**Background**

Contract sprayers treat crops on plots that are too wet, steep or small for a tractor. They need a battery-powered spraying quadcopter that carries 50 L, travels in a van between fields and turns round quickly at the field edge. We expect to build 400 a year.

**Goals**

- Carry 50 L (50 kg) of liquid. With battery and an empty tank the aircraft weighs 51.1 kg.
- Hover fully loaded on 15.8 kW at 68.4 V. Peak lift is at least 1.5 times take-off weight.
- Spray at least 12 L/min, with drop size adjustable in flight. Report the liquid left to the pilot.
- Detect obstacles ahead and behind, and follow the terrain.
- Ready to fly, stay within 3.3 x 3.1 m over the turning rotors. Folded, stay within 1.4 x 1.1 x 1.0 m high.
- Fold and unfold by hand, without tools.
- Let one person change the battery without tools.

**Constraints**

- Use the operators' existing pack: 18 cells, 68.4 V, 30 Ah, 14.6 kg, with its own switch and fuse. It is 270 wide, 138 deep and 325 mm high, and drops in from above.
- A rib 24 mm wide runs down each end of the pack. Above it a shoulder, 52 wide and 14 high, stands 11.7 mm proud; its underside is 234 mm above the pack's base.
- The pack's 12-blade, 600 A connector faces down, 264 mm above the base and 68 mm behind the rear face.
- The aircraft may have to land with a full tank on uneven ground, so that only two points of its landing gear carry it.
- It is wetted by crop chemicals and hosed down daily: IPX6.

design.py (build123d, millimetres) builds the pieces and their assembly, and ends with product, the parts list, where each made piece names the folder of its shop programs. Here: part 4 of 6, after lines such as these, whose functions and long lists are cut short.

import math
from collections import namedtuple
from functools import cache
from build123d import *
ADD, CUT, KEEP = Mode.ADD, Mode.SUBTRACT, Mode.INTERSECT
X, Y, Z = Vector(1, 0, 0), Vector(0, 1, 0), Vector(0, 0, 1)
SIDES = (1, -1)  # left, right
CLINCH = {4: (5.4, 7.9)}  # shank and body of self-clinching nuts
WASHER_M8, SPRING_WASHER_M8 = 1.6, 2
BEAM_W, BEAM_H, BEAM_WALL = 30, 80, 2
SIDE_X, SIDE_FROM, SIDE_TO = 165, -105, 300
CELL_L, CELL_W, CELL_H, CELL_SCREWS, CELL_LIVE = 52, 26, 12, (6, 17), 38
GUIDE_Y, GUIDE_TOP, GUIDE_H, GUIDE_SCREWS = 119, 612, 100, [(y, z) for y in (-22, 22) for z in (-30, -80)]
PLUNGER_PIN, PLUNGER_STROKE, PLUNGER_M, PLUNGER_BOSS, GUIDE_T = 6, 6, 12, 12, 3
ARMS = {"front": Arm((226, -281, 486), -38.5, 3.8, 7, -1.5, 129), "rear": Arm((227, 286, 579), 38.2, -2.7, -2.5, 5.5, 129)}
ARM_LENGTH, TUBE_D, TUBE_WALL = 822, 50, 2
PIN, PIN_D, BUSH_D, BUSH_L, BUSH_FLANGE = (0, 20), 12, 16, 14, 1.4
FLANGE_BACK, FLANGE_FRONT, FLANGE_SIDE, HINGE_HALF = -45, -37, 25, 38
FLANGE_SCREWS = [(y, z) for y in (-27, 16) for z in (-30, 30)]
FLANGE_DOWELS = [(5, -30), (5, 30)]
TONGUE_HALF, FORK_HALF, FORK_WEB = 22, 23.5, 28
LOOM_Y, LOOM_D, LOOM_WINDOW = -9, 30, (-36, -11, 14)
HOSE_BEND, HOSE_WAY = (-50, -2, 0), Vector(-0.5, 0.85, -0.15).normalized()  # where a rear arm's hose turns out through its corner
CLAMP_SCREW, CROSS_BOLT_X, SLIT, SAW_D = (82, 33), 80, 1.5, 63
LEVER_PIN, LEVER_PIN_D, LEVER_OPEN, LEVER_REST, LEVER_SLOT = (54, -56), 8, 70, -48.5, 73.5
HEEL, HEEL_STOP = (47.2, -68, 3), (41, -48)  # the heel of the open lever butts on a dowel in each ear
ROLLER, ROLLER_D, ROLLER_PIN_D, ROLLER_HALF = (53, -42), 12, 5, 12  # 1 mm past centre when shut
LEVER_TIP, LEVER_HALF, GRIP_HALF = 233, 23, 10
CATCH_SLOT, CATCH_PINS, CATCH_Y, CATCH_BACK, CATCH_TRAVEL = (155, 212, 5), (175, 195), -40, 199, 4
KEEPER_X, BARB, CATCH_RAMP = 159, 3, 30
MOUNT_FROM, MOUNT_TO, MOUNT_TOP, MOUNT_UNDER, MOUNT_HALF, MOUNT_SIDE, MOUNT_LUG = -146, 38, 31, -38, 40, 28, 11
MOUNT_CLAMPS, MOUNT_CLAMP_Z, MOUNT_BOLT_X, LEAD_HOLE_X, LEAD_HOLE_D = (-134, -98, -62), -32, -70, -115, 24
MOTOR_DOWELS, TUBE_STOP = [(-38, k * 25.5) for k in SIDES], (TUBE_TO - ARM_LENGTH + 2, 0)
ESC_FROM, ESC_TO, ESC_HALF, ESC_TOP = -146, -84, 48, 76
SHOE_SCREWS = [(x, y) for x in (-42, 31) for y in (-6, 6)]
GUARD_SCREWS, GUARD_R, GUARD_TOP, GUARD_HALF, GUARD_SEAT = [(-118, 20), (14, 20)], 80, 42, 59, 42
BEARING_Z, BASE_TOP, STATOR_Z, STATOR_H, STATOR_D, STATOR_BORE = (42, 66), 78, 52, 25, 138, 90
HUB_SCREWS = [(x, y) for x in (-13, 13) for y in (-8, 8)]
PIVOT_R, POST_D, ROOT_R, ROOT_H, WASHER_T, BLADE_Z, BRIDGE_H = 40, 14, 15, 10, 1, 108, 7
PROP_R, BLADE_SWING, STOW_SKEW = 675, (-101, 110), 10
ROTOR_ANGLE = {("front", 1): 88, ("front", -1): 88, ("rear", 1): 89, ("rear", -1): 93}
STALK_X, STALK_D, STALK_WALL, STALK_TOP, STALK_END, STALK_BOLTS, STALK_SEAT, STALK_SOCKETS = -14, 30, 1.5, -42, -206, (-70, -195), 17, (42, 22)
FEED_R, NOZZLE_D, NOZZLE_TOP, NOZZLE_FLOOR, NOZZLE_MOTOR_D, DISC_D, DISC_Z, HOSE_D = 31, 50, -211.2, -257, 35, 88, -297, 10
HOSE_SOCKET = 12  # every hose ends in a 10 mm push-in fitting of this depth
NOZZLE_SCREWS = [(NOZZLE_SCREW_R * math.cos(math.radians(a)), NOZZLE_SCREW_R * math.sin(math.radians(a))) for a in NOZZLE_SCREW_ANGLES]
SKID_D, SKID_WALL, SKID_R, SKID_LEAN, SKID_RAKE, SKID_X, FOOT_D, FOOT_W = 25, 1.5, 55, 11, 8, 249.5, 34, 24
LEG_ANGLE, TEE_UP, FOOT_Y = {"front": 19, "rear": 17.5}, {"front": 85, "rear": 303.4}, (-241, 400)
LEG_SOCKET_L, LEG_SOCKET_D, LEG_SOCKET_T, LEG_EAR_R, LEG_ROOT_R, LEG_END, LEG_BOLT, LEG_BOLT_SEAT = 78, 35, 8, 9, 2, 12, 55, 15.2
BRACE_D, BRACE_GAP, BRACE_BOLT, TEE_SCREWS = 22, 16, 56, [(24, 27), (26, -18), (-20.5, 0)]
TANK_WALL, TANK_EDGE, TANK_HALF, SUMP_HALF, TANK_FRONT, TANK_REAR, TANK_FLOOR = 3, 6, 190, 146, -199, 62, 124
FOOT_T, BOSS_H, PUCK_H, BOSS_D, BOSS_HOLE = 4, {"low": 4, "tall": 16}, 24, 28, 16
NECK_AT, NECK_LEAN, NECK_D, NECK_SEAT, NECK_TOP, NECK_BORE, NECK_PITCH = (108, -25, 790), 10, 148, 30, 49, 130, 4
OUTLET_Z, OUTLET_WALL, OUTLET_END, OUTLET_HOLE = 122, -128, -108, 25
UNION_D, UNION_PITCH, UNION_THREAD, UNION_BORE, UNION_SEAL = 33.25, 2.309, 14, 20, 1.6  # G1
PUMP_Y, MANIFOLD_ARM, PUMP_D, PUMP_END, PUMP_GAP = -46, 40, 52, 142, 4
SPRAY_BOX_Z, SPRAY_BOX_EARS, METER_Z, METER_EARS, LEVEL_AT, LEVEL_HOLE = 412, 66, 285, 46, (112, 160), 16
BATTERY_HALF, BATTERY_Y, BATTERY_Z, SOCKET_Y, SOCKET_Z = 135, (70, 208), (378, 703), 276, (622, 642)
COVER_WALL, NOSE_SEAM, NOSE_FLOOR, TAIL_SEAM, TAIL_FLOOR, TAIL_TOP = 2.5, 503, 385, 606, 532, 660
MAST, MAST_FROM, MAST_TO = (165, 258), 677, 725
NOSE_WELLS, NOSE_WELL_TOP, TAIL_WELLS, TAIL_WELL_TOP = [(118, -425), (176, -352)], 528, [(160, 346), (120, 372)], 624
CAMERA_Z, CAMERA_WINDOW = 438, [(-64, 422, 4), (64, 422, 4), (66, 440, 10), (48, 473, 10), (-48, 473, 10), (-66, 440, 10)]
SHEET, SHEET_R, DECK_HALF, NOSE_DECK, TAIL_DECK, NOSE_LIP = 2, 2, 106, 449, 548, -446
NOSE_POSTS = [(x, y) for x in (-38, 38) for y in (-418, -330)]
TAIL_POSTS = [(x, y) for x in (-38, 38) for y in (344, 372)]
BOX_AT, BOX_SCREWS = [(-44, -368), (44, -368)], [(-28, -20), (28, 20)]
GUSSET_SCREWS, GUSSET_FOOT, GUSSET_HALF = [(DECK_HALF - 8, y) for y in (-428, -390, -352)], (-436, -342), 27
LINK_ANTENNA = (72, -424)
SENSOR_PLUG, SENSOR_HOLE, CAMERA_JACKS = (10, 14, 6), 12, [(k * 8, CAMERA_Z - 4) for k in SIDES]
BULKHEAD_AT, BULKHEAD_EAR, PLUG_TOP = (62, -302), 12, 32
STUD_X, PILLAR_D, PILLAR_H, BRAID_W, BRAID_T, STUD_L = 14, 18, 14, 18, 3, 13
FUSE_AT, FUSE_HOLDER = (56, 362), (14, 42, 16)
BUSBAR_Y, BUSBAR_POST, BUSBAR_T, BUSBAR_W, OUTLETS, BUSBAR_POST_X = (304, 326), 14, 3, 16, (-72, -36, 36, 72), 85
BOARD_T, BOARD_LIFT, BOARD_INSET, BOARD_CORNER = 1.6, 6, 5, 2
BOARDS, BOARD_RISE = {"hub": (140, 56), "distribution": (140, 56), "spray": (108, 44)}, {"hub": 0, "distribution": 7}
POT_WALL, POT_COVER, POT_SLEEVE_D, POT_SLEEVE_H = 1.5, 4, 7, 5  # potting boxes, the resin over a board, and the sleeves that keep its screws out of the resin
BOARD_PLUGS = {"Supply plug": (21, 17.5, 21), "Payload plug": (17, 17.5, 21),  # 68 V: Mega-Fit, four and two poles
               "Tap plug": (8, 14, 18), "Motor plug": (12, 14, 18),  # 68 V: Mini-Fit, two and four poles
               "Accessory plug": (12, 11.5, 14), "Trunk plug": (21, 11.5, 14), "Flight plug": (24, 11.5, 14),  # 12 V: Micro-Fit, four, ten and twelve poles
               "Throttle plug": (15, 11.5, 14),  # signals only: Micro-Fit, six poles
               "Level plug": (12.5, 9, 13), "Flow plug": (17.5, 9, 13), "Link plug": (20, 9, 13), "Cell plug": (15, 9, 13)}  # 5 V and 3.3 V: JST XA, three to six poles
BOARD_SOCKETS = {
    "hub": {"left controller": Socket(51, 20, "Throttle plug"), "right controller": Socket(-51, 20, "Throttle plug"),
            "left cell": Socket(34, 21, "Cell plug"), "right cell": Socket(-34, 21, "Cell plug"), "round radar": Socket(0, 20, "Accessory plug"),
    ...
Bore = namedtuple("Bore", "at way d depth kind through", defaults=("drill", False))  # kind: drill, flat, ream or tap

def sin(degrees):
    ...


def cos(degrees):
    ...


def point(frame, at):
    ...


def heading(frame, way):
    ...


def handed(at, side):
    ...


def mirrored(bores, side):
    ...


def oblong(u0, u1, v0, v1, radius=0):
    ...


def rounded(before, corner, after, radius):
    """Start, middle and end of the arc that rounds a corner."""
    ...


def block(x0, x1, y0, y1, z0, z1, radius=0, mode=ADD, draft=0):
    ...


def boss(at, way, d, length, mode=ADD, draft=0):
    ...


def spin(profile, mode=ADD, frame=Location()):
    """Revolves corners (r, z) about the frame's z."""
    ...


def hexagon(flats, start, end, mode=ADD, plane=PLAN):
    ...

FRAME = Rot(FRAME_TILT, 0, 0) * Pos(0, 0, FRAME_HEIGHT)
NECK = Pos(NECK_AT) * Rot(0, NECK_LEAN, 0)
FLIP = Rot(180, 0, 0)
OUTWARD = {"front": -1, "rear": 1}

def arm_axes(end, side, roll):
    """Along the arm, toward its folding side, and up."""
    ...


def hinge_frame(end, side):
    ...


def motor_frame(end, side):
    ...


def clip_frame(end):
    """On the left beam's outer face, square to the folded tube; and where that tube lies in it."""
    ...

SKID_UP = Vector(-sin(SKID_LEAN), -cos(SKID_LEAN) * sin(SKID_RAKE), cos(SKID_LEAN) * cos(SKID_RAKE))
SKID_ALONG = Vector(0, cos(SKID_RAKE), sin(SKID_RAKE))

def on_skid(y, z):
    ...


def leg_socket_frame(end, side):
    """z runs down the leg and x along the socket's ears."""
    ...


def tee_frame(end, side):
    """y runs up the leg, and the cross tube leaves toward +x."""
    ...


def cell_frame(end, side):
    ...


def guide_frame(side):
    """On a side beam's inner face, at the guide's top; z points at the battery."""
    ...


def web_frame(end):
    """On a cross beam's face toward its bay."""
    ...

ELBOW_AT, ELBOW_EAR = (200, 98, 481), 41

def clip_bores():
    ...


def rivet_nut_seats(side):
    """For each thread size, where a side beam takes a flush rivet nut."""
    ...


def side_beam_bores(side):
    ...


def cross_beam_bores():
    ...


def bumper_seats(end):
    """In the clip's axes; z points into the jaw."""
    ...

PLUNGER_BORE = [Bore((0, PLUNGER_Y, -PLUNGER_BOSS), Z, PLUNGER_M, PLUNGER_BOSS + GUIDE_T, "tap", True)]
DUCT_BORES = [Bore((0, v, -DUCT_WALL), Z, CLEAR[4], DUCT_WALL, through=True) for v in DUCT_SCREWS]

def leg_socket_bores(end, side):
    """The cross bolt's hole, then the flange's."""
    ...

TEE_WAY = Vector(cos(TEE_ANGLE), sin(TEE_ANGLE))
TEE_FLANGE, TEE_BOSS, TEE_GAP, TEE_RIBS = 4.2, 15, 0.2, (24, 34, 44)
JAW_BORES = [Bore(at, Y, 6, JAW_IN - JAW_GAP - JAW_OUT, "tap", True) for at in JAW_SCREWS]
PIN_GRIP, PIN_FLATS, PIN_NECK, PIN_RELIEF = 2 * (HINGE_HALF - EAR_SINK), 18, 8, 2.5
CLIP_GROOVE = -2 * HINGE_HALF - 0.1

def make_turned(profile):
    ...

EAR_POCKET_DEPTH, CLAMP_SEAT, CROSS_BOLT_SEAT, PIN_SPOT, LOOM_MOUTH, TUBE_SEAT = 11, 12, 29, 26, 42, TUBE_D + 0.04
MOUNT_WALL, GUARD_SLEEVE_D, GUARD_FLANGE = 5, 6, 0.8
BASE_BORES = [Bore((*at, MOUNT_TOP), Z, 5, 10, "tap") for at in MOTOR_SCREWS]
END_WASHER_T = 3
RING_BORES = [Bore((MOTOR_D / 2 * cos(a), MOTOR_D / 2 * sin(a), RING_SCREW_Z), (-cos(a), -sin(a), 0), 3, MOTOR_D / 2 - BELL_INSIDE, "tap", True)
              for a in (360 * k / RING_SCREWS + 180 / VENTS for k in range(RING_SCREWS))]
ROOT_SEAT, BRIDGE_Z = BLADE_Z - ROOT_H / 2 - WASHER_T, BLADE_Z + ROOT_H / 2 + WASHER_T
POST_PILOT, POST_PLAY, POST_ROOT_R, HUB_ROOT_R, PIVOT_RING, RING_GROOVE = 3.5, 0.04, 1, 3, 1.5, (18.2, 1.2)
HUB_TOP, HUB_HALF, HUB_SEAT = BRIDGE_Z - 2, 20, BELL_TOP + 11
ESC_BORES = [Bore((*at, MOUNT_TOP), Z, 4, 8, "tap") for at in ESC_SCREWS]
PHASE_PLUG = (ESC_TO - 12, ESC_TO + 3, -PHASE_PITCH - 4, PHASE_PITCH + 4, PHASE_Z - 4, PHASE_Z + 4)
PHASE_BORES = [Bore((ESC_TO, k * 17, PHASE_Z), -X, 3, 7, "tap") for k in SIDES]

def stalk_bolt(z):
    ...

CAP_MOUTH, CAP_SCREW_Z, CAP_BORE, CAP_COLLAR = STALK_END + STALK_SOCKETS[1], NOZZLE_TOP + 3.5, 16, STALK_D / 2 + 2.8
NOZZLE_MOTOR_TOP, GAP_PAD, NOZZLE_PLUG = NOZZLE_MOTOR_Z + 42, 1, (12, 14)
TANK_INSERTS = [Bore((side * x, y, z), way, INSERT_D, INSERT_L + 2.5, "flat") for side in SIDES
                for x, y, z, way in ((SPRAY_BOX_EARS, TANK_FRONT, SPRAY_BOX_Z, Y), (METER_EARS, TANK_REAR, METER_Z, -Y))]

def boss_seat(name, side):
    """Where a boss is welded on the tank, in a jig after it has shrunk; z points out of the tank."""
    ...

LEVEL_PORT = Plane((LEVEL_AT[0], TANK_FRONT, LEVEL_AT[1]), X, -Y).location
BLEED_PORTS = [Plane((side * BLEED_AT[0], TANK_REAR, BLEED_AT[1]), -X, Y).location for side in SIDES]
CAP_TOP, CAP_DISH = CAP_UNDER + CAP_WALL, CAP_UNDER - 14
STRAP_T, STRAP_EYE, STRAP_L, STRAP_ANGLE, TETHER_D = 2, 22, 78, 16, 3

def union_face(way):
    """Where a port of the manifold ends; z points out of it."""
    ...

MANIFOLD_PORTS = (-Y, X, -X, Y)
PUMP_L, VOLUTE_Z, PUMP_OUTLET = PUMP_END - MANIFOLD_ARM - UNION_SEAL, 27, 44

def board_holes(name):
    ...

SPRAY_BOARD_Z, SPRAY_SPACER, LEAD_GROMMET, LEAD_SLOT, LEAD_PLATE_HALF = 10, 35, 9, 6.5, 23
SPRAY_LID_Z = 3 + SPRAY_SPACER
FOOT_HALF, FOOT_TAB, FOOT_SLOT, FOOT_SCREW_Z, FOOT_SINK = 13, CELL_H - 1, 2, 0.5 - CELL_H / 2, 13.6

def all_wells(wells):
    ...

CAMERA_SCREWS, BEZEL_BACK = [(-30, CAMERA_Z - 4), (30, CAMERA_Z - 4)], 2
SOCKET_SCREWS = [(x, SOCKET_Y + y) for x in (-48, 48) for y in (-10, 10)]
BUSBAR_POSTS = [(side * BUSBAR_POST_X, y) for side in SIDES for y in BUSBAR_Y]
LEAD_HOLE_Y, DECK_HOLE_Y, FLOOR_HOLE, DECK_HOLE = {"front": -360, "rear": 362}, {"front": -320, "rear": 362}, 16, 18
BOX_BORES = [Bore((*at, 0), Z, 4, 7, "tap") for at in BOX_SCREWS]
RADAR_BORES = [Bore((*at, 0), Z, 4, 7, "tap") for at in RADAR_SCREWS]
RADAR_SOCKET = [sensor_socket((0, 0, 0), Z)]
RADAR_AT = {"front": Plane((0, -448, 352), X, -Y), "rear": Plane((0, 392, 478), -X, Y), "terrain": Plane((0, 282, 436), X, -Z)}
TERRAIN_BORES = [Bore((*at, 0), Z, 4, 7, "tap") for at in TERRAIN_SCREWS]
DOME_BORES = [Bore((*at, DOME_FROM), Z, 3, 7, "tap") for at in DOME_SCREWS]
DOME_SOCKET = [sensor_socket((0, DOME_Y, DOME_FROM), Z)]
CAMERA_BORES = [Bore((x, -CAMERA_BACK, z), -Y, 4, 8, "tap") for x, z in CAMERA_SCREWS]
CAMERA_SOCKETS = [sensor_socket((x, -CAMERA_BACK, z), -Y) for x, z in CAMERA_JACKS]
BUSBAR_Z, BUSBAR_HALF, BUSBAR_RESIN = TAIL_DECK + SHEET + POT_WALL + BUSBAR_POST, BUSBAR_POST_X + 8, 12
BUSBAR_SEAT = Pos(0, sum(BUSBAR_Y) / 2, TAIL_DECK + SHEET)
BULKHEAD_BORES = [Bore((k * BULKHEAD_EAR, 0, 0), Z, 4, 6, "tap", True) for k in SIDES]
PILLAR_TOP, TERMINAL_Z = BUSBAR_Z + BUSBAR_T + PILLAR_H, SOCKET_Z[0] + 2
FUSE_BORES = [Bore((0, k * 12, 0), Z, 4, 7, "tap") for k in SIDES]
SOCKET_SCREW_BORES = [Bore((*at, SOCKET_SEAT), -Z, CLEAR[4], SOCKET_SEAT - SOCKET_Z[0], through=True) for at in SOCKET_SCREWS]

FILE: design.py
# ---------------------------------------------------------------- standard parts

def make_screw(kind, d, length):
    """ISO 4762 cap, ISO 7380 button, ISO 4026 set, ISO 10642 countersunk or pan-head tapping screw."""
    with BuildPart() as screw:
        if kind == "ISO4762":
            head, key = {3: (5.5, 2.5), 4: (7, 3), 5: (8.5, 4), 6: (10, 5), 8: (13, 6)}[d]
            spin([(0, -length), (d / 2 - 0.4, -length), (d / 2, 0.4 - length), (d / 2, 0), (head / 2, 0), (head / 2, 0.9 * d), (head / 2 - 0.1 * d, d), (0, d)])
            hexagon(key, 0.45 * d, d, CUT)
        elif kind == "ISO7380":
            head, key = {3: (5.7, 2), 4: (7.6, 2.5), 5: (9.5, 3), 6: (10.5, 4), 8: (14, 5)}[d]
            spin([(0, -length), (d / 2 - 0.4, -length), (d / 2, 0.4 - length), (d / 2, 0), (head / 2, 0), (head / 2, 0.08 * d), (0.36 * head, 0.4 * d),
                  (0.21 * head, 0.55 * d), (0, 0.55 * d)])
            hexagon(key, 0.2 * d, d, CUT)
        elif kind == "ISO4026":
            spin([(0, -length), (0.4 * d, -length), (d / 2, 0.1 * d - length), (d / 2, 0), (0, 0)])
            hexagon(d / 2, -d / 2, 0, CUT)
        elif kind == "ISO10642":
            spin([(0, -length), (0.4 * d, -length), (d / 2, 0.1 * d - length), (d / 2, -0.62 * d), (1.12 * d, 0), (0, 0)])
            hexagon(2 * d / 3, -0.4 * d, 0, CUT)
        else:
            spin([(0, -length), (0.1 * d, -length), (d / 2, 0.8 * d - length), (d / 2, 0), (0.95 * d, 0), (0.95 * d, 0.48 * d), (0.62 * d, 0.83 * d),
                  (0, 0.83 * d)])
            with Locations((0, 0, 0.83 * d)), PolarLocations(0, 2, 0, 180):
                Box(d, 0.2 * d, d, mode=CUT)
    return screw.part


def make_nut(d, locking=True):
    flats, height, crown = {4: (7, 3.2, 5), 5: (8, 4.7, 6.2), 6: (10, 3.2, 3.2), 8: (13, 6.8, 6.8), 10: (16, 8.4, 11.4), 12: (18, 6, 6), 16: (24, 8, 8)}[d]
    with BuildPart() as nut:
        hexagon(flats, 0, height)
        if locking:
            boss((0, 0, height), Z, 0.94 * flats, crown - height, draft=18)
        boss((0, 0, 0), Z, d, crown, CUT)
    return nut.part


def make_clinch_nut(m):
    shank, body = (d / 2 for d in CLINCH[m])
    return make_turned([(m / 2, -0.9), (shank, -0.9), (shank, 0), (body, 0), (body, 2), (m / 2, 2)])


def make_sleeve(bore, outside, start, end):
    return make_turned(oblong(bore / 2, outside / 2, start, end))


def make_spring_washer():
    """DIN 127, drawn flat."""
    with BuildPart() as washer:
        spin(oblong(4.1, 7.4, 0, SPRING_WASHER_M8))
        block(0, 8, -0.4, 0.4, 0, SPRING_WASHER_M8, mode=CUT)
    return washer.part


def make_grommet(hole, grip):
    r = hole / 2
    return make_turned([(r - 1.5, -1.5), (r + 1, -1.5), (r + 1.2, 0), (r, 0), (r, grip), (r + 2.5, grip), (r + 2, grip + 1.5), (r - 1.5, grip + 1.5)])


def make_dowel(d, length):
    return make_turned([(0, 0), (0.4 * d, 0), (d / 2, 0.1 * d), (d / 2, length - 0.1 * d), (0.4 * d, length), (0, length)])


def make_e_clip():
    with BuildPart() as clip:
        spin(oblong(3, 6, 0, 0.7))
        block(0, 7, -2.6, 2.6, 0, 0.7, mode=CUT)
    return clip.part


# ---------------------------------------------------------------- assembly, in the order of the work
# Every machine screw without a lock nut is set with medium thread-locker, and the valves with thread tape; no join names these

PLACES, BODIES, JOINS, JOINTS, STOPS, DRIVES, SPRINGS, CABLES = {}, {"frame": []}, [], [], [], [], [], []
BENCHES = [[]]  # the order of assembly, and above it the groups being built aside
HERE = Location()
HAND = {1: "left", -1: "right"}


def numbers(vector):
    return [round(v, 4) for v in Vector(vector)]


def put(piece, *places, body="frame", way=Z, travel=60, **step):
    """Adds copies in one step; way is where they come from, in the first copy's own axes."""
    names = []
    for place in places:
        PLACES.setdefault(piece, []).append(place)
        names.append(f"{piece}-{len(PLACES[piece])}")
    BODIES.setdefault(body, []).extend(names)
    BENCHES[-1].append({"put": names, **(step or ({"from": numbers(heading(places[0], way)), "travel": travel} if BENCHES[-1] else {}))})
    return names[0] if len(names) == 1 else names


def put_unit(*parts, way, travel=60):
    """The parts (piece, place, body) of one bought unit go in together."""
    names = [put(piece, place, body=body, way=way, travel=travel) for piece, place, body in parts]
    BENCHES[-1][-len(parts):] = [{**BENCHES[-1][-len(parts)], "put": names}]
    return names


def aside():
    BENCHES.append([])


def bring(name, *moves):
    steps = BENCHES.pop()
    way = {"path": [numbers(m) for m in moves]} if len(moves) > 1 else {"from": numbers(moves[0].normalized()), "travel": round(moves[0].length)}
    BENCHES[-1] += [{"group": name, "steps": steps}, {"put": ["@" + name], **way}]


def standing(frame, at, way):
    return frame * Plane(Vector(at), z_dir=way).location


def fasten(piece, frame, bores, lift=0.0, body="frame", travel=50):
    """A screw in each bore, its head lift above the bore's mouth."""
    return put(piece, *[standing(frame, Vector(b.at) - Vector(b.way) * lift, -Vector(b.way)) for b in bores], body=body, travel=travel)


def join(a, b, how):
    JOINS.append([a, b, how])


def joint(name, kind, on, frame, at, axis, **more):
    JOINTS.append({"name": name, "type": kind, "on": on, "moves": name, "at": numbers(point(frame, at)), "axis": numbers(heading(frame, axis)), **more})


def pot_board(name, box):
    frame = BOARD_FRAMES[name]
    resin = put(f"{name.capitalize()} potting", frame, in_place="poured")
    join(resin, box, "glue")
    join(resin, f"{name.capitalize()} board-1", "glue")
    for x, y, plug in BOARD_SOCKETS[name].values():
        join(put(plug, frame * Pos(x, y, BOARD_T), travel=15), resin, "press")  # plugged and latched by hand


def fit_frame():
    v = heading(FRAME, Y)
    crossings = {"front": put("Cross beam", web_frame("front"))}
    corners = {("front", side): put(f"Front corner {HAND[side]}", FRAME, way=X * side, travel=80) for side in SIDES}
    beams = {side: put(f"Side beam {HAND[side]}", FRAME, way=Y, travel=80) for side in SIDES}
    aside()
    crossings["rear"] = put("Cross beam", web_frame("rear"))
    corners |= {("rear", side): put(f"Rear corner {HAND[side]}", FRAME, way=X * side, travel=80) for side in SIDES}
    bring("rear frame", v * 80)
    for (end, side), corner in corners.items():
        for beam in (crossings[end], beams[side]):
            join(corner, beam, "glue")
    for side in SIDES:
        fasten("Cap screw M5x10", FRAME, side_beam_bores(side)[:8])
        for m, seats in rivet_nut_seats(side).items():
            for b in seats:
                join(fasten(f"Rivet nut M{m}", FRAME, [b], travel=20), beams[side], "crimp")
    for end, deck, board in (("front", "Nose deck", "hub"), ("rear", "Tail deck", "distribution")):
        web = web_frame(end)
        aside()
        plate = put(deck, HERE)
        seat, out = web * Pos(0, BOARD_RISE[board], 0), heading(web, Z)
        for standoff in put("Board standoff", *[seat * Pos(at) for at in board_holes(board)], way=-Z, travel=20):
            join(standoff, plate, "press")
        aside()  # each board is potted on the bench, between sleeves, so that four screws outside the resin hold the module
        holes = [BOARD_FRAMES[board] * Pos(at) for at in board_holes(board)]
        box = put("Board box", seat * Pos(0, 0, SHEET))
        for sleeve in put("Lower potting sleeve", *holes, travel=15):
            join(sleeve, box, "glue")
        card = put(f"{board.capitalize()} board", BOARD_FRAMES[board], travel=20)
        for sleeve in put("Upper potting sleeve", *holes, travel=15):
            join(sleeve, card, "glue")
        pot_board(board, box)
        bring(f"{board} module", out * 9, X * 200)
        put("Button screw M3x12", *[hole * Pos(0, 0, BOARD_T + POT_SLEEVE_H) for hole in holes], travel=15)
        if end == "rear":
            for nut in put("Clinch nut M4", *[Pos(*at, SOCKET_Z[0] - SHEET) * FLIP for at in SOCKET_SCREWS], travel=10):
                join(nut, plate, "press")
        else:
            for side in SIDES:
                put(f"Deck gusset {HAND[side]}", HERE, way=Vector(0, -1, 1).normalized())
                bolt_and_nut("Button screw M4x10", "Lock nut M4", HERE, mirrored([Bore((*at, NOSE_DECK + SHEET), -Z, 4, 0) for at in GUSSET_SCREWS], side), 2 * SHEET)
        bring(deck.lower(), out * 80)
        fasten("Cap screw M5x12", web, cross_beam_bores(), SHEET * (1 + (end == "front")), travel=150 if end == "rear" else 20)
    for (end, side), corner in corners.items():
        hinge = hinge_frame(end, side)
        for dowel in put("Dowel 5x12", *[standing(hinge, (FLANGE_BACK - 7, *at), X) for at in FLANGE_DOWELS], travel=20):
            join(dowel, corner, "press")
        aside()
        fixed = put("Hinge block", hinge)
        for k in SIDES:
            join(put("Hinge bush", standing(hinge, (*PIN, k * TONGUE_HALF), Z * k), travel=25), fixed, "press")
        join(put("Loom bush", standing(hinge, (LOOM_WINDOW[1], LOOM_Y, 0), X), travel=40), fixed, "press")
        fasten("Set screw M6x8", hinge, JAW_BORES, travel=15)  # drawn just touching; run in until the lever shuts with 50 N
        bring(f"{end} {HAND[side]} hinge block", heading(hinge, X) * 40)
        fasten("Cap screw M6x20", hinge, [Bore((FLANGE_FRONT, *at), -X, 6, 0) for at in FLANGE_SCREWS], travel=25)
    for side in SIDES:
        for end in ARMS:
            put("Load cell", cell_frame(end, side))
            fasten("Cap screw M4x16", cell_frame(end, side), [Bore((0, along, CELL_H - 5), -Z, 4, 0) for along in CELL_SCREWS])
            clip = clip_frame(end)[0]
            clip = clip if side > 0 else Plane(handed(clip.position, -1), -X, -heading(clip, Z)).location
            holder = put(f"{end.capitalize()} arm clip", clip, way=X)
            for seat in bumper_seats(end):
                join(put("Clip bumper", clip * seat, way=-Z, travel=15), holder, "glue")
            fasten("Button screw M5x12", clip, clip_bores())
        put("Battery guide", guide_frame(side))
        put("Button screw M4x12", *[guide_frame(side) * Pos(*at, GUIDE_T) for at in GUIDE_SCREWS])
        latch, seat = f"{HAND[side]} battery latch", guide_frame(side) * Pos(PLUNGER_BORE[0].at)
        plunger = put_unit(("Plunger body", seat, "frame"), ("Plunger pin", seat, latch), way=-Z, travel=25)
        joint(latch, "slide", "frame", seat, (0, 0, 0), -Z, range=[0, PLUNGER_STROKE], holds_by=plunger)
        STOPS.extend({"joint": latch, "at": at, "between": plunger} for at in (0, PLUNGER_STROKE))
        duct = FRAME * Pos(side * SIDE_X, 0, -BEAM_H / 2)
        put("Cable duct", duct, way=-Z)
        fasten("Button screw M4x10", duct, DUCT_BORES)
        put(f"Hose elbow {HAND[side]}", HERE, way=X * side)
        put("Button screw M4x12", standing(HERE, handed((SIDE_X + BEAM_W / 2 + 3, ELBOW_AT[1], ELBOW_AT[2] + ELBOW_EAR), side), X * side))


def bolt_and_nut(screw, nut, frame, bores, grip, body="frame"):
    """grip: from under the head to under the nut, centred on the bore."""
    middles = [(Vector(b.at) + Vector(b.way) * (b.depth / 2), Vector(b.way)) for b in bores]
    put(screw, *[standing(frame, at - way * (grip / 2), -way) for at, way in middles], body=body)
    put(nut, *[standing(frame, at + way * (grip / 2), way) for at, way in middles], body=body, travel=15)


def fit_gear():
    skids = {}
    for side in SIDES:
        along, up = SKID_ALONG, handed(SKID_UP, side)
        aside()
        skids[side] = put("Skid", Plane((side * SKID_X, 0, 0), along, along.cross(up)).location)
        for y in FOOT_Y:
            run = (on_skid(y + 1, FOOT_D / 2) - on_skid(y, FOOT_D / 2)).normalized()
            join(put("Foot", Plane(handed(on_skid(y, FOOT_D / 2), side), handed(run, side).cross(Z) * -1, handed(run, side)).location,
                     along=skids[side]), skids[side], "glue")
        for end in ARMS:
            frame = leg_socket_frame(end, side)
            put(f"{end.capitalize()} leg socket {HAND[side]}", frame, way=-Z, travel=80)
            bolt_and_nut("Cap screw M5x45", "Lock nut M5", frame, leg_socket_bores(end, side)[:1], 2 * LEG_BOLT_SEAT)
        bring(f"{HAND[side]} skid", heading(FRAME, -Z) * 30, X * (200 * side))
        for end in ARMS:
            frame = leg_socket_frame(end, side)
            for b in leg_socket_bores(end, side)[1:]:  # brought in from beside the leaning leg
                out, clear = heading(frame, b.way), heading(frame, X) * math.copysign(50, b.at.X)
                put("Cap screw M6x20", standing(frame, b.at + b.way * b.depth, b.way), path=[numbers(out * 22), numbers(out * 60 + clear)])
    for end in ARMS:
        tees = {side: tee_frame(end, side) for side in SIDES}
        half = lambda side, k: put("Tee half A" if k * side > 0 else "Tee half B", tees[side], way=Z * (k * side), travel=30)
        for side in SIDES:
            half(side, -1)
        middle = Plane((0, *tuple(tees[1].position)[1:]), X, heading(tees[1], Z)).location
        put(f"{end.capitalize()} cross tube", middle)
        for side in SIDES:
            half(side, 1)
            bolt_and_nut("Cap screw M4x14", "Lock nut M4", tees[side], [Bore(Vector(at), Z * -side, 4, 0) for at in TEE_SCREWS], 2 * TEE_FLANGE)
            bolt_and_nut("Cap screw M4x40", "Lock nut M4", tees[side], [Bore(TEE_WAY * BRACE_BOLT, Z * -side, 4, 0)], 2 * TEE_BOSS)


def fit_latch(name, end, side):
    hinge, lever, catch = hinge_frame(end, side), name + " lever", name + " catch"
    upright = math.copysign(1, heading(hinge, Z).Z)
    aside()
    socket = put("Arm socket", hinge, body=name)
    heel_stops = [put("Dowel 5x20", standing(hinge, (*HEEL_STOP, k * (HINGE_HALF - 20.5)), Z * k), body=name, travel=25) for k in SIDES]
    for piece in (*heel_stops, put("Loom grommet", standing(hinge, (FORK_WEB, 0, 0), X), body=name, way=-Z, travel=12)):
        join(piece, socket, "press")
    bring(name + " socket", heading(hinge, X) * 90)
    put("Hinge pin", standing(hinge, (*PIN, upright * PIN_GRIP / 2), Z * upright), body=name, travel=90)
    put("Lock nut M10", standing(hinge, (*PIN, -upright * PIN_GRIP / 2), Z * -upright), body=name, travel=20)
    aside()
    tube = put(f"{end.capitalize()} arm tube {HAND[side]}", motor_frame(end, side), body=name)
    keeper = put("Catch keeper", hinge, body=name, way=-X, travel=150)
    bring(name + " tube", heading(hinge, X) * 100)
    join(keeper, tube, "glue")
    join(socket, tube, "clamp")
    put("Cap screw M5x60", hinge * Pos(CROSS_BOLT_X, 0, CROSS_BOLT_SEAT), body=name, travel=70)
    put("Cap screw M5x25", hinge * Pos(*CLAMP_SCREW, CLAMP_SEAT), body=name)
    aside()
    handle = put("Latch lever", hinge, body=lever)
    roller = put("Latch roller", hinge * Pos(ROLLER), body=lever, way=Y, travel=20)  # it turns on its dowel
    join(put("Dowel 5x45", hinge * Pos(*ROLLER, -22.5), body=lever), handle, "press")
    bring(lever, heading(hinge, -Y) * 40)
    put("Lever pin", standing(hinge, (*LEVER_PIN, upright * HINGE_HALF), Z * upright), body=name, travel=90)
    put("Pin clip", standing(hinge, (*LEVER_PIN, upright * (CLIP_GROOVE + HINGE_HALF - 0.05)), Z * -upright), body=name, way=-X, travel=12)
    aside()
    slider = put("Lever catch", hinge, body=catch)
    spring = put("Catch spring", standing(hinge, (CATCH_BACK, CATCH_Y, 0), X), body=catch, travel=15)
    bring(catch, heading(hinge, X) * (BARB + 0.2), heading(hinge, -Y) * 25)
    pins = put("Dowel 3x20", *[hinge * Pos(x, CATCH_Y, -GRIP_HALF) for x in CATCH_PINS], body=lever, travel=25)
    for pin in pins:
        join(pin, handle, "press")
    SPRINGS.append({"copy": spring, "from": [catch, numbers(point(hinge, (CATCH_BACK, CATCH_Y, 0)))],
                    "to": [lever, numbers(point(hinge, (CATCH_SLOT[1], CATCH_Y, 0)))]})
    corner = [(e, s) for e in ARMS for s in SIDES].index((end, side)) + 1
    jaw, stop, clip = f"Hinge block-{corner}", f"Set screw M6x8-{2 * corner}", f"{end.capitalize()} arm clip-{SIDES.index(side) + 1}"
    first = stowed("front", side) | {f"front {HAND[side]} arm": ARMS["front"].fold} if end == "rear" else {}
    joint(name, "hinge", "frame", hinge, PIN, Z, range=[0, ARMS[end].fold], after=first | stowed(end, side), holds_by=[roller, jaw])
    joint(lever, "hinge", name, hinge, LEVER_PIN, -Z, range=[0, LEVER_OPEN], after={catch: CATCH_TRAVEL}, holds_by=[slider, keeper])
    joint(catch, "slide", lever, hinge, (CATCH_PINS[0], CATCH_Y, 0), X, range=[0, CATCH_TRAVEL])
    STOPS.extend({"joint": j, "at": at, "between": pair} for j, at, pair in ((name, 0, [socket, stop]), (name, ARMS[end].fold, [tube, clip]),
                                                                             (lever, 0, [handle, socket]), (lever, LEVER_OPEN, [handle, heel_stops[0]]),
                                                                          (catch, 0, [slider, pins[1]]), (catch, CATCH_TRAVEL, [slider, pins[0]])))
    return tube

def stowed(end, side):
    """Latch open and both blades laid back along the arm."""
    name = f"{end} {HAND[side]} arm"
    return {name + " catch": CATCH_TRAVEL, name + " lever": LEVER_OPEN, name + " rotor": 90 - ROTOR_ANGLE[end, side] - side * OUTWARD[end] * STOW_SKEW,
            name + " blade 1": 90, name + " blade 2": -90}


def fit_drive(name, end, side, tube):
    motor, rotor = motor_frame(end, side), name + " rotor"
    hub, up = motor * Rot(0, 0, ROTOR_ANGLE[end, side]), heading(motor, Z)
    aside()
    mount = put("Motor mount", motor, body=name)
    join(put("Dowel 4x10", motor * Pos(*TUBE_STOP, MOUNT_TOP - 10), body=name, travel=20), mount, "press")
    bring(name + " mount", heading(motor, X) * 140)
    join(mount, tube, "clamp")
    for dowel in put("Dowel 4x10", *[motor * Pos(*at, MOUNT_TOP - 5) for at in MOTOR_DOWELS], body=name, travel=20):
        join(dowel, mount, "press")
    join(put("Loom clamp", motor * Pos(LEAD_HOLE_X, 0, 0), body=name, travel=20), mount, "press")
    bolt_and_nut("Cap screw M5x65", "Lock nut M5", motor, [Bore((MOUNT_BOLT_X, 0, 0), -Y, 5, 0)], 2 * MOUNT_SIDE, name)
    fasten("Cap screw M5x20", motor, [Bore((x, MOUNT_LUG, MOUNT_CLAMP_Z), -Y, 5, 0) for x in MOUNT_CLAMPS], body=name)
    aside()
    base = put("Motor base", motor, body=name)
    bearing = lambda z, way: put_unit(("Bearing outer ring", motor * Pos(0, 0, z), name), ("Bearing inner ring", motor * Pos(0, 0, z), rotor), way=way,
                                      travel=30)
    lower = bearing(BEARING_Z[0], -Z)
    put("Bearing spacer", hub, body=rotor)
    upper = bearing(BEARING_Z[1], Z)
    stator = put("Stator", motor, body=name)
    aside()  # the rotor is bonded and balanced as one, and its shaft enters the upper bearing before its magnets reach the stator
    bell = put("Motor bell", hub, body=rotor)
    magnets = put("Magnet ring", hub, body=rotor, way=-Z)
    join(bell, magnets, "glue")
    for b in RING_BORES:
        fasten("Set screw M3x5", hub, [b], -0.2, rotor, 10)
    shaft = put("Motor shaft", hub, body=rotor, way=-Z)
    put("Propeller clamp", hub, body=rotor)
    put("Cap screw M5x20", *[hub * Pos(*at, HUB_SEAT) for at in HUB_SCREWS], body=rotor)
    bring(rotor, up * 60)
    put("End washer", hub * Pos(0, 0, BEARING_Z[0] - END_WASHER_T), body=rotor, way=-Z, travel=20)
    fasten("Button screw M8x16", hub, [Bore((0, 0, BEARING_Z[0] - END_WASHER_T), Z, 8, 0)], body=rotor)
    bring(name + " motor", up * 40)
    join(stator, base, "glue")
    for outer, inner in (lower, upper):
        join(outer, base, "press")
        join(inner, shaft, "press")
    fasten("Cap screw M5x12", motor, BASE_BORES, 4, name, 15)
    aside()
    controller, _ = put_unit(("Speed controller", motor, name), ("Arm lamp", motor, name), way=Z)
    join(put("Controller plug", motor, body=name, way=-Z, travel=25), controller, "press")  # plugged by hand
    put("Phase plug", motor, body=name, way=X, travel=25)
    fasten("Button screw M3x8", motor, PHASE_BORES, PHASE_PLUG[1] - ESC_TO, name, 15)
    bring(name + " controller", up * 60)
    fasten("Cap screw M4x10", motor, ESC_BORES, 4, name, 15)
    for hand in SIDES:
        guard = put("Motor guard " + ("A" if hand > 0 else "B"), motor, body=name, way=Y * hand, travel=80)
        seats = [standing(motor, (x, hand * GUARD_SEAT, z), Y * hand) for x, z in GUARD_SCREWS]
        for sleeve in put("Guard sleeve", *seats, body=name):
            join(sleeve, guard, "press")
        put("Button screw M4x20", *[seat * Pos(0, 0, GUARD_FLANGE) for seat in seats], body=name)
    joint(rotor, "hinge", name, motor, (0, 0, BLADE_Z), Z)
    DRIVES.append({"joint": rotor, "by": [stator, magnets], "rated": 17, "peak": 30, "speed": 16140})  # 250 N at 1,970 rpm, 465 N at 2,690
    if end == "front":
        put("Blanking plate", motor, body=name, way=-Z)
        fasten("Button screw M4x10", motor, [Bore((*at, MOUNT_UNDER - SHEET), Z, 4, 0) for at in SHOE_SCREWS], body=name)


def fit_nozzle(name, side):
    motor, disc = motor_frame("rear", side), name + " spray disc"
    axis = motor * Pos(STALK_X, 0, 0)
    bracket = put("Nozzle bracket", axis, body=name, way=-Z)
    for bush in put("Hose bush", axis, axis * Pos(FEED_R, 0, 0), body=name, way=-Z):
        join(bush, bracket, "press")
    fasten("Button screw M4x12", motor, [Bore((*at, STALK_TOP), Z, 4, 0) for at in SHOE_SCREWS], body=name)
    put("Nozzle stalk", axis, body=name, way=-Z)
    bolt_and_nut("Cap screw M4x45", "Lock nut M4", axis, stalk_bolt(STALK_BOLTS[0]), 2 * STALK_SEAT, name)
    aside()
    housing = put("Nozzle housing", axis, body=name)
    join(put("Feed chamber", axis, body=name, way=-Z), housing, "weld")
    join(put("Lip seal", axis, body=name), housing, "press")
    stator, rotor = put_unit(("Nozzle motor", axis, name), ("Nozzle motor rotor", axis, disc), way=Z, travel=100)
    put("Anti-drip valve", axis * Pos(FEED_R, 0, 0), body=name)
    put("Gap pad", axis * Pos(0, 0, NOZZLE_MOTOR_TOP), body=name)
    put("Nozzle cap", axis, body=name, path=[numbers(heading(axis, Z)), numbers(heading(axis, -X) * 60)])
    put("Tapping screw 2.9x13", *[axis * Pos(*at, CAP_SCREW_Z) for at in NOZZLE_SCREWS], body=name)
    join(put("Nozzle plug", axis * Pos(0, 0, NOZZLE_MOTOR_TOP), body=name), stator, "press")  # plugged by hand
    aside()
    plate = put("Spray disc", axis, body=disc)
    join(put("Disc shroud", axis, body=disc), plate, "weld")
    bring(disc, heading(axis, -Z) * 40)
    fasten("Button screw M3x8", axis, [Bore((0, 0, DISC_Z), Z, 3, 0)], body=disc)
    bring(name + " nozzle", heading(axis, -Z) * 40)
    bolt_and_nut("Cap screw M4x45", "Lock nut M4", axis, stalk_bolt(STALK_BOLTS[1]), 2 * STALK_SEAT, name)
    joint(disc, "hinge", name, axis, (0, 0, DISC_Z), Z)
    DRIVES.append({"joint": disc, "by": [stator, rotor], "rated": 0.22, "peak": 0.4, "speed": 72000})  # 8,000 rpm at full flow


def fit_blades(name, end, side):
    hub, rotor = motor_frame(end, side) * Rot(0, 0, ROTOR_ANGLE[end, side]), name + " rotor"
    pivots = [hub * Rot(0, 0, a) * Pos(PIVOT_R, 0, 0) for a in (0, 180)]
    washers = put("Blade washer", *[p * Pos(0, 0, ROOT_SEAT + WASHER_T) * FLIP for p in pivots], body=rotor, way=-Z)
    for k, pivot in enumerate(pivots):
        blade = put("Blade anticlockwise" if side * OUTWARD[end] > 0 else "Blade clockwise", pivot * Pos(0, 0, BLADE_Z), body=f"{name} blade {k + 1}")
        joint(f"{name} blade {k + 1}", "hinge", rotor, pivot, (0, 0, BLADE_Z), Z, range=sorted(side * OUTWARD[end] * swing for swing in BLADE_SWING),
              holds_by=[washers[k], blade])
    put("Blade washer", *[p * Pos(0, 0, BRIDGE_Z) * FLIP for p in pivots], body=rotor, way=-Z)
    put("Pivot ring", *[p * Pos(0, 0, BRIDGE_Z + RING_GROOVE[1] / 2) for p in pivots], body=rotor)
    put("Propeller bridge", hub, body=rotor)
    for piece, lift in (("Washer M8", 0), ("Spring washer M8", WASHER_M8), ("Cap screw M8x25", WASHER_M8 + SPRING_WASHER_M8)):
        put(piece, *[p * Pos(0, 0, BRIDGE_Z + BRIDGE_H + lift) for p in pivots], body=rotor)


SPRAY_BOX = Plane((0, TANK_FRONT, SPRAY_BOX_Z), X, -Y).location
STRAP = NECK * Pos(0, 0, CAP_TOP) * Rot(0, 0, STRAP_ANGLE)
METER = Plane((0, TANK_REAR, METER_Z), -X, Y).location
BOARD_FRAMES = {"spray": SPRAY_BOX * Pos(0, 0, SPRAY_BOARD_Z),
                **{name: web_frame(end) * Pos(0, BOARD_RISE[name], SHEET + BOARD_LIFT) for name, end in (("hub", "front"), ("distribution", "rear"))}}


def pump_frame(side):
    return Plane((side * (MANIFOLD_ARM + UNION_SEAL), PUMP_Y, OUTLET_Z), Z * -side, X * side).location


def bleed_frame(side):
    return Plane(point(pump_frame(side), (0, PUMP_OUTLET, VOLUTE_Z)), -X, Y).location


def fit_tank():
    aside()
    tank = put("Tank", HERE)
    join(put("Neck ring", NECK), tank, "weld")
    join(put("Outlet fitting", standing(HERE, (0, OUTLET_WALL, OUTLET_Z), Y), travel=150), tank, "weld")
    for b in TANK_INSERTS:
        join(put("Tank insert", standing(HERE, b.at, -b.way), travel=15), tank, "press")  # knurled, and melted in hot
    for name, kind in (("front", "low"), ("rear", "tall"), ("pump", "low")):
        for side in SIDES:
            plug = put(f"{kind.capitalize()} tank boss", boss_seat(name, side), travel=25)
            join(plug, tank, "weld")
            join(put("Boss insert", boss_seat(name, side) * Pos(0, 0, BOSS_H[kind]), travel=20), plug, "press")  # knurled, and melted in hot
    box = put("Spray box", SPRAY_BOX)
    fasten("Stud spacer", HERE, TANK_INSERTS[0::2], 3)
    put("Spray board", BOARD_FRAMES["spray"])
    put("Tapping screw 2.9x9.5", *[SPRAY_BOX * Pos(*at, SPRAY_BOARD_Z + BOARD_T) for at in board_holes("spray")])
    pot_board("spray", box)
    aside()
    lid = SPRAY_BOX * Pos(0, 0, SPRAY_LID_Z)
    plate = put("Lead plate", lid)
    for grommet in put("Lead grommet", *[lid * Pos(x, y) for x, y, _ in BOARD_SOCKETS["spray"].values()], travel=12):
        join(grommet, plate, "press")
    bring("lead plate", Y * -30)
    fasten("Button screw M5x8", HERE, TANK_INSERTS[0::2], SPRAY_LID_Z + SHEET)
    put("Flow meter", METER)
    fasten("Button screw M5x10", HERE, TANK_INSERTS[1::2], 3)
    for piece, port in (("Level sensor", LEVEL_PORT), *[("Bleed elbow", port) for port in BLEED_PORTS]):
        bung = put("Port bung", port * Pos(0, 0, -TANK_WALL), travel=12)
        join(bung, tank, "press")
        join(put(piece, port), bung, "press")
    aside()
    manifold = put("Manifold", HERE)
    for port, way in zip(("inlet", "left", "right"), MANIFOLD_PORTS):
        aside()
        join(put("Union tail", union_face(way)), manifold, "weld")
        put("Union nut", union_face(way) * FLIP)
        bring(f"{port} union", way * 40)
        put("Union seal", union_face(way))
    bring("manifold", Y * 150)
    for side in SIDES:
        name = f"{HAND[side]} pump"
        parts = put_unit(("Pump", pump_frame(side), "frame"), ("Pump impeller", pump_frame(side), name), way=Z)
        joint(name, "hinge", "frame", pump_frame(side), (0, 0, VOLUTE_Z), Z)
        DRIVES.append({"joint": name, "by": parts, "rated": 0.1, "peak": 0.25, "speed": 72000})
        join(put("Pump clip", boss_seat("pump", side), in_place="opened"), parts[0], "clamp")
        put("Button screw M6x12", boss_seat("pump", side) * Pos(0, 0, BOSS_H["low"] + 2), travel=20)
        join(put("Bleed tee", bleed_frame(side), travel=15), parts[0], "press")  # held by the push-in fitting's collet
    put("Suction screen", union_face(Y), travel=100)
    put("Union seal", union_face(Y))
    put("Drain cap", union_face(Y))
    feet = {(end, side): cell_frame(end, side) * Pos(0, CELL_LIVE, CELL_H) * Rot(0, 0, 90 - 90 * side) for end in ARMS for side in SIDES}
    for (end, side), foot in feet.items():
        if end == "rear":
            put("Tank puck", foot * Pos(0, 0, FOOT_T), way=-Z)
        put("Tank foot", foot, way=-Z)
        put("Countersunk screw M6x16" if end == "front" else "Countersunk screw M6x40", foot * Pos(0, 0, 0.08) * FLIP)
    bring("tank module", heading(FRAME, Z) * 12, heading(FRAME, Y) * 44, Z * 520)
    for foot in feet.values():
        put("Button screw M5x12", standing(foot, (CELL_W / 2 + FOOT_T, 0, FOOT_SCREW_Z), X), travel=20)
    aside()
    basket = put("Strainer", NECK)
    join(put("Strainer mesh", NECK, travel=90), basket, "weld")
    bring("strainer", heading(NECK, Z) * 90)
    join(basket, "Neck ring-1", "rests")
    aside()
    cap = put("Filler cap", NECK, body="cap")
    join(put("Cap seal", NECK, body="cap", way=-Z), cap, "press")
    dish = put("Cap dish", NECK, body="cap")
    join(dish, cap, "weld")
    vent = put("Cap vent", NECK, body="cap")
    join(put("Cap strap", STRAP, body="cap", travel=15), vent, "snap")
    put("Thin nut M16", NECK * Pos(0, 0, CAP_DISH) * FLIP, body="cap")
    bring("cap", heading(NECK, Z) * 40)
    joint("cap", "screw", "frame", NECK, (0, 0, NECK_TOP), Z, range=[0, 1440], pitch=NECK_PITCH, comes_out=True)


def plug_in(socket):
    put("Power plug", socket, travel=10)
    put("Cap screw M4x25", socket * Pos(0, 0, PLUG_TOP), travel=30)


def fit_bays():
    top = BUSBAR_Z + BUSBAR_T
    outlets = [Pos(x, sum(BUSBAR_Y) / 2, top) for x in OUTLETS]
    aside()
    box = put("Busbar box", BUSBAR_SEAT)
    put("Insulating post", *[Pos(*at, BUSBAR_Z - BUSBAR_POST) for at in BUSBAR_POSTS])
    aside()
    put("Power socket", *outlets)
    for y in BUSBAR_Y:
        bar = put("Busbar", Pos(0, y, BUSBAR_Z), way=-Z)
        put("Button screw M5x8", *[Pos(x, y, BUSBAR_Z) * FLIP for x in OUTLETS], travel=15)
        put("Terminal pillar", Pos(STUD_X, y, top), travel=25)
        put("Button screw M8x30", Pos(STUD_X, y, BUSBAR_Z) * FLIP, travel=35)
    bring("busbars", Z * 40)
    put("Button screw M4x8", *[Pos(*at, top) for at in BUSBAR_POSTS], travel=15)
    resin = put("Busbar potting", HERE, in_place="poured")
    join(resin, box, "glue")
    join(resin, bar, "glue")
    bring("busbar module", Y * 100)
    fasten("Button screw M4x8", HERE, [Bore((*at, TAIL_DECK), Z, 4, 0) for at in BUSBAR_POSTS])
    holder = Pos(*FUSE_AT, TAIL_DECK + SHEET)
    put("Fuse holder", holder)
    fasten("Button screw M4x8", holder, FUSE_BORES, SHEET)
    put("Battery socket", HERE)
    fasten("Cap screw M4x20", HERE, SOCKET_SCREW_BORES)
    put("Battery braid", *[Pos(0, y, 0) for y in BUSBAR_Y])
    for y in BUSBAR_Y:
        for palm in (Pos(STUD_X, y, PILLAR_TOP + BRAID_T), Pos(-STUD_X, y, TERMINAL_Z + BRAID_T)):
            put("Spring washer M8", palm, travel=15)
            nut = put("Nut M8", palm * Pos(0, 0, SPRING_WASHER_M8), travel=15)
            join(put("Terminal boot", palm, travel=15), nut, "press")
    for place in outlets:
        plug_in(place)
    for at in all_wells([LINK_ANTENNA]):
        put("Link antenna", Pos(*at, NOSE_DECK), way=-Z, travel=20)
        put("Thin nut M6", Pos(*at, NOSE_DECK + SHEET), travel=15)
    for side in SIDES:
        place = Pos(side * BULKHEAD_AT[0], BULKHEAD_AT[1], NOSE_DECK + SHEET) * Rot(0, 0, 180)
        put("Bulkhead socket", place)
        fasten("Button screw M4x8", place, BULKHEAD_BORES, SHEET)
        plug_in(place)
    for piece, at in zip(("Flight controller", "Radio and positioning unit"), BOX_AT):
        put(piece, Pos(*at, NOSE_DECK + SHEET))
        fasten("Button screw M4x8", Pos(*at, NOSE_DECK + SHEET), BOX_BORES, SHEET)
    put("Camera hood", HERE, way=-Y)
    put_unit(("Camera", HERE, "frame"), *[("Camera lamp", standing(HERE, (side * 32, -477, CAMERA_Z - 1), -Y), "frame") for side in SIDES], way=-Y)
    fasten("Button screw M4x10", HERE, CAMERA_BORES, SHEET + BEZEL_BACK, travel=15)
    fasten("Sensor plug", HERE, CAMERA_SOCKETS, travel=15)
    for end, name, posts, floor, deck in (("front", "Nose", NOSE_POSTS, NOSE_FLOOR, NOSE_DECK), ("rear", "Tail", TAIL_POSTS, TAIL_FLOOR, TAIL_DECK)):
        put(f"{name} spacer", *[Pos(*at, floor + COVER_WALL) for at in posts], way=-Z)
        put("Button screw M4x8", *[Pos(*at, deck + SHEET) for at in posts], travel=15)
        put(f"{name} tray", HERE, way=-Z, travel=130)
        aside()
        put(f"{end.capitalize()} radar bracket", HERE)
        for piece, seat, bores in (("Radar", end, RADAR_BORES), ("Terrain radar", "terrain", TERRAIN_BORES))[:1 + (end == "rear")]:
            put(piece, RADAR_AT[seat].location)
            fasten("Button screw M4x8", RADAR_AT[seat].location, bores, SHEET, travel=15)
            fasten("Sensor plug", RADAR_AT[seat].location, RADAR_SOCKET, travel=15)
        bring(f"{end} radars", Z * -60)
        fasten("Button screw M4x10", HERE, [Bore((*at, floor - SHEET), Z, 4, 0) for at in posts], travel=15)
        put("Floor grommet", Pos(0, LEAD_HOLE_Y[end], floor + COVER_WALL) * FLIP, travel=12)
        join(put("Deck grommet", Pos(0, DECK_HOLE_Y[end], deck), travel=12), f"{'Nose' if end == 'front' else 'Tail'} deck-1", "press")


def fit_covers():
    aside()
    put("Nose cover", HERE)
    put("Round radar", HERE)
    fasten("Button screw M3x8", HERE, DOME_BORES, COVER_WALL, travel=15)
    fasten("Sensor plug", HERE, DOME_SOCKET, travel=15)
    bring("nose", Z * 15, Y * -40, Z * 120)
    aside()
    put("Tail cover", HERE)
    put("Antenna", *[Pos(side * MAST[0], MAST[1], MAST_FROM) for side in SIDES])
    put("Thin nut M12", *[Pos(side * MAST[0], MAST[1], MAST_FROM - COVER_WALL) * FLIP for side in SIDES], travel=20)
    bring("tail", Z * 100)
    for wells, top in ((NOSE_WELLS, NOSE_WELL_TOP), (TAIL_WELLS, TAIL_WELL_TOP)):
        fasten("Tapping screw 4.2x13", HERE, [Bore((*at, top - COVER_WALL), Z, 4, 0) for at in all_wells(wells)], travel=140)


def fit_all():
    fit_frame()
    arms = [(f"{end} {HAND[side]} arm", end, side) for end in ARMS for side in SIDES]
    for name, end, side in arms:
        fit_drive(name, end, side, fit_latch(name, end, side))
        if end == "rear":
            fit_nozzle(name, side)
    fit_bays()
    fit_gear()
    fit_tank()
    fit_covers()
    for arm in arms:
        fit_blades(*arm)
    battery = put("Battery", HERE, travel=360)
    BENCHES[-1][-1]["aside"] = {f"Plunger pin-{k}": numbers(X * side * PLUNGER_STROKE) for k, side in enumerate(SIDES, 1)}
    for holder in ("Battery guide-1", "Battery guide-2", "Battery socket-1"):
        join(battery, holder, "rests")


def copies(piece, shape):
    return [place * shape for place in PLACES[piece]]


#
# Rail   Source                                         Load                                   Cable
# 68 V   battery, 230 A hovering, 540 A peak; its       potted busbars                         2 x 50 mm2 braid, bolted to the 600 A blade socket and the pillars
#        switch, fuse and BMS are the hard stop         4 controllers, 57 A, 132 A peak each   2 x 10 mm2 each, a keyed and locked plug at both ends; the front pairs through the ducts
#                                                       4 motors, 90 A, 160 A peak             3 x 8 mm2 phases from each controller, with a screwed plug
# 68 V   the pillars, by a 25 A fuse on the deck        distribution board, 10 A, 21 A peak    2 x 4 mm2; two contacts of 23 A a pole
#        distribution board: 6.3 A fuse for each        2 nozzle motors, 3.0 A, 5.5 A peak     4-core with speed signal, through the rear arms; contacts of 9 A, a plug at the motor
#        nozzle, 10 A for the spray board, 2 A for      spray board, 3.6 A, 9 A peak           2 x 1.5 mm2 through the left duct; contacts of 23 A
#        its converter; spray board: 6.3 A a pump       2 pumps, 1.8 A, 4.5 A peak each        4-core with speed signal; contacts of 9 A
# 12 V   the hub's own converter, 1 A, from the left    flight controller, 0.42 A, and the     2-core from the bulkhead socket; 12-core with both buses and PWM
#        bulkhead socket by a 1 A fuse; the other       hub's controller; nothing else
#        12 V rail stands by behind a diode
# 12 V   converter on the distribution board, 3.3 A;    rear and terrain radars, 0.4 A         4-core with the sensor bus, an M8 plug at each unit
#        each load has a fuse of 0.5 to 1.25 A          hub board, 1.9 A                       10-core trunk through the right duct, with both buses and the rear PWM
#                                                       radio, camera, front and round radars  a lead each from the hub, with the sensor bus
# 5 V    regulators on the three boards                 level sensor, flow meter               a lead each
# 3.3 V  regulators on the three boards                 4 load cells, 10 mA each               4-core each
# Drive  flight controller's first CAN port, 500        4 speed controllers, and nothing else  5-core through each arm; the handset disarms the motors over it
#  bus   kbit/s, ended on hub and distribution board
# PWM    flight controller, a line to each controller   throttle and disarm, if that bus fails in the same 5-core
# Sensor flight controller's second CAN port, ended     radars, camera, radio, load cells      no plug or lead carries it beside 68 V
#  bus   on the same two boards                         spray board, behind an isolator        3-core link of its own, through the left duct
# Video  camera                                         radio and positioning unit             Ethernet lead, 100 Mbit/s
# RF     2 positioning antennas in the tail             radio and positioning unit             coaxial, one through each duct
#        2 link antennas in the nose                    radio and positioning unit             coaxial

BEND = 3.1  # least bend radius, in diameters
RED, DARK, WHITE = "red rubber", "black rubber", "white plastic"
# Lanes in an arm, (toward the folding side, up): in the hinge block, past the cross bolt, and short of the controller.
LANES = {"plus": [(-13, 7), (-10, 7), (-6, 2)], "minus": [(-13, -7), (-10, -7), (6, 2)], "signal": [(-16, 0), (-16, 0), (0, 10)],
         "nozzle": [(-11, 0), (-11, 0), (-10, -10)], "hose": [(-2, 0), (11, -3), (0, -8)]}
# Each loom comes in a braided sleeve, heat-set to a coil (from, to, radius, turns), and is drawn into its tube stretched. It is tied at the
# hinge block's window and clamped in the motor mount; the coil gives the 70 mm that folding draws out, and takes them back. The sleeve is left off
SLACK, SLACK_PHASE = (150, 520, 16, 3), {"minus": 30, "plus": 100, "signal": 165, "nozzle": 220, "hose": 300}
# Corners of each run between its ends, on the left side; a run on the right is its mirror.
ROUTES = {
    "front plus": [(162, -300, 499), (106, -296, 505)],
    "front minus": [(160, -303, 486), (91, -310, 505)],
    "front signal": [(186, -308, 494), (112, -298, 498)],
    "rear plus": [(162, 318, 588), (122, 306, 622)],
    "rear minus": [(163, 327, 568), (119, 332, 621)],
    "rear signal": [(170, 316, 579), (112, 290, 596)],
    "rear nozzle": [(170, 308, 574), (112, 290, 571)],
    "feed plus": [(64, 297, 628), (104, 298, 616), (110, 293, 530), (116, 239, 508), (149, 212, 506)],
    "feed minus": [(62, 323, 630), (108, 322, 622), (113, 310, 515), (123, 244, 498), (155, 211, 502)],
    "nose plus": [(162, -186, 452), (150, -195, 439), (112, -246, 428)],
    "nose minus": [(162, -201, 441), (128, -238, 422), (88, -284, 430)],
    "trunk aft": [(71, 289, 592), (92, 284, 579), (104, 261, 529), (120, 233, 515), (137, 206, 506)],
    "trunk fore": [(152, -175, 440), (139, -214, 415), (81, -212, 429), (110, -274, 443)],
    "payload aft": [(103, 287, 628), (101, 279, 559), (99, 257, 532), (107, 245, 524), (140, 201, 505)],
    "payload fore": [(149, -191, 429), (58, -266, 411)],
    "link aft": [(56, 283, 574), (98, 285, 555), (104, 261, 515), (119, 227, 496), (143, 197, 496)],
    "link fore": [(151, -184, 446), (118, -229, 433), (64, -254, 437)],
    "aerial aft": [(150, 265, 626), (131, 274, 593), (104, 263, 508), (139, 213, 497), (172, 162, 488)],
    "aerial fore": [(151, -188, 436), (127, -220, 424), (99, -252, 431), (71, -313, 487), (63, -320, 490)],
    "front cell": [(134, -227, 543), (65, -276, 519)],
    "rear cell": [(170, 120, 597), (164, 187, 608), (130, 247, 619), (101, 278, 600)],
    "fuse": [(22, 323, 613), (28, 353, 600)],
    "supply plus": [(54, 335, 585), (46, 293, 591)],
    "supply minus": [(11, 306, 619)],
    "rear radar": [(-2, 362, 544), (12, 341, 584), (24, 308, 585), (29, 286, 584)],
    "terrain radar": [(-2, 354, 496), (7, 368, 581), (49, 343, 584), (54, 297, 586)],
    "front radar": [(0, -360, 352), (0, -360, 410), (3, -322, 425), (3, -322, 476)],
    "camera": [(-3, -325, 435), (-3, -315, 473)],
    "round radar": [(0, -410, 545), (0, -320, 510)],
    "flight controller": [],
    "radio": [],
    "video": [(9, -320, 439), (-3, -315, 462), (16, -319, 468)],
    "left pump": [(-9, -263, 368), (-12, -203, 334), (-12, -203, 184), (0, -203, 151), (30, -203, 133), (120, -203, 115)],
    "right pump": [(27, -263, 368), (34, -203, 334), (34, -203, 194), (44, -203, 159), (70, -203, 135), (120, -203, 115)],
    "level sensor": [(12, -259, 368), (10, -203, 334), (10, -203, 280), (22, -203, 230), (48, -203, 186)],
    "flow meter": [(84, -259, 425), (131, -203, 428), (140, -194, 448), (140, -178, 474), (139, 38, 474), (143, 58, 450), (143, 58, 335), (86, 100, 302)],
    "bleed": [(75, 69, 222)],
    "meter hose": [(132, 83, 359), (145, 98, 388)],
}


def cable(d, finish, side, corners):
    """A cable through corners, each a point on the frame or (body, point), with every bend rounded; side -1 mirrors it."""
    bodies, at = zip(*[c if isinstance(c, tuple) and isinstance(c[0], str) else ("frame", c) for c in corners])
    at = [handed(p, side) for p in at]
    ways = [(b - a).normalized() for a, b in zip(at, at[1:])]
    through = [(bodies[0], at[0], ways[0])]
    for i in range(1, len(at) - 1):
        arc = rounded(*at[i - 1:i + 2], BEND * d) if ways[i - 1].get_angle(ways[i]) > 2 else (at[i],)
        middle = (ways[i - 1] + ways[i]).normalized()
        for p, way in zip(arc, (ways[i - 1], middle, ways[i]) if len(arc) == 3 else (middle,)):
            if (p - through[-1][1]).length > 1 and (p - at[-1]).length > 1:
                through.append((bodies[i], p, way))
    through.append((bodies[-1], at[-1], ways[-1]))
    CABLES.append({"d": d, "finish": finish, "through": [[body, numbers(p), numbers(way)] for body, p, way in through]})


def leaving(at, way, d, straight=0):
    """A terminal, and the first corner clear of it."""
    return [Vector(at), Vector(at) + Vector(way) * (straight + BEND * d + 1)]


def hose_end(mouth, way):
    return leaving(Vector(mouth) - way * HOSE_SOCKET, way, HOSE_D, HOSE_SOCKET)


def socket_lead(board, name, d, side=1):
    """From a board's plug; for side -1, the mirror of where it lies."""
    x, y, plug = BOARD_SOCKETS[board][name]
    frame, top = BOARD_FRAMES[board], BOARD_T + BOARD_PLUGS[plug][2]
    through_plate = (SPRAY_LID_Z + SHEET + 1.5 - SPRAY_BOARD_Z - top) * (board == "spray")
    return leaving(handed(point(frame, (x, y, top)), side), handed(heading(frame, Z), side), d, through_plate)


def sensor_lead(socket):
    return Vector(socket.at) - Vector(socket.way) * SENSOR_PLUG[1]


def arm_run(end, side, lane):
    """From the hinge block's window, past the pin and through the tube, to a corner short of the controller."""
    def place(x, across, up, roll):
        along, fold, top = arm_axes(end, 1, roll)
        return Vector(ARMS[end].root) + along * x + fold * across + top * up
    name, arm, (inner, bolt, tip) = f"{end} {HAND[side]} arm", ARMS[end], LANES[lane]
    start, stop, radius, turns = SLACK
    angles = range(0, 360 * turns + 1, 60)
    slack = [(name, place(start + (stop - start) * a / angles[-1], radius * cos(a + SLACK_PHASE[lane]), radius * sin(a + SLACK_PHASE[lane]),
                          arm.hinge_roll)) for a in angles]
    entry = [Vector(HOSE_BEND) + HOSE_WAY * 56, HOSE_BEND] if lane == "hose" else [(-26 + 2 * (lane == "signal"), *inner)]
    window = [point(hinge_frame(end, 1), at) if lane == "hose" else place(*at, arm.hinge_roll) for at in entry]
    return [*window, place(18, *inner, arm.hinge_roll), *[(name, place(x, *bolt, arm.hinge_roll)) for x in (CROSS_BOLT_X - 8, CROSS_BOLT_X + 30)],
            *slack, (name, place(ARM_LENGTH - 260, *tip, arm.motor_roll))], lambda x, across, up: (name, place(ARM_LENGTH + x, across, up, arm.motor_roll))
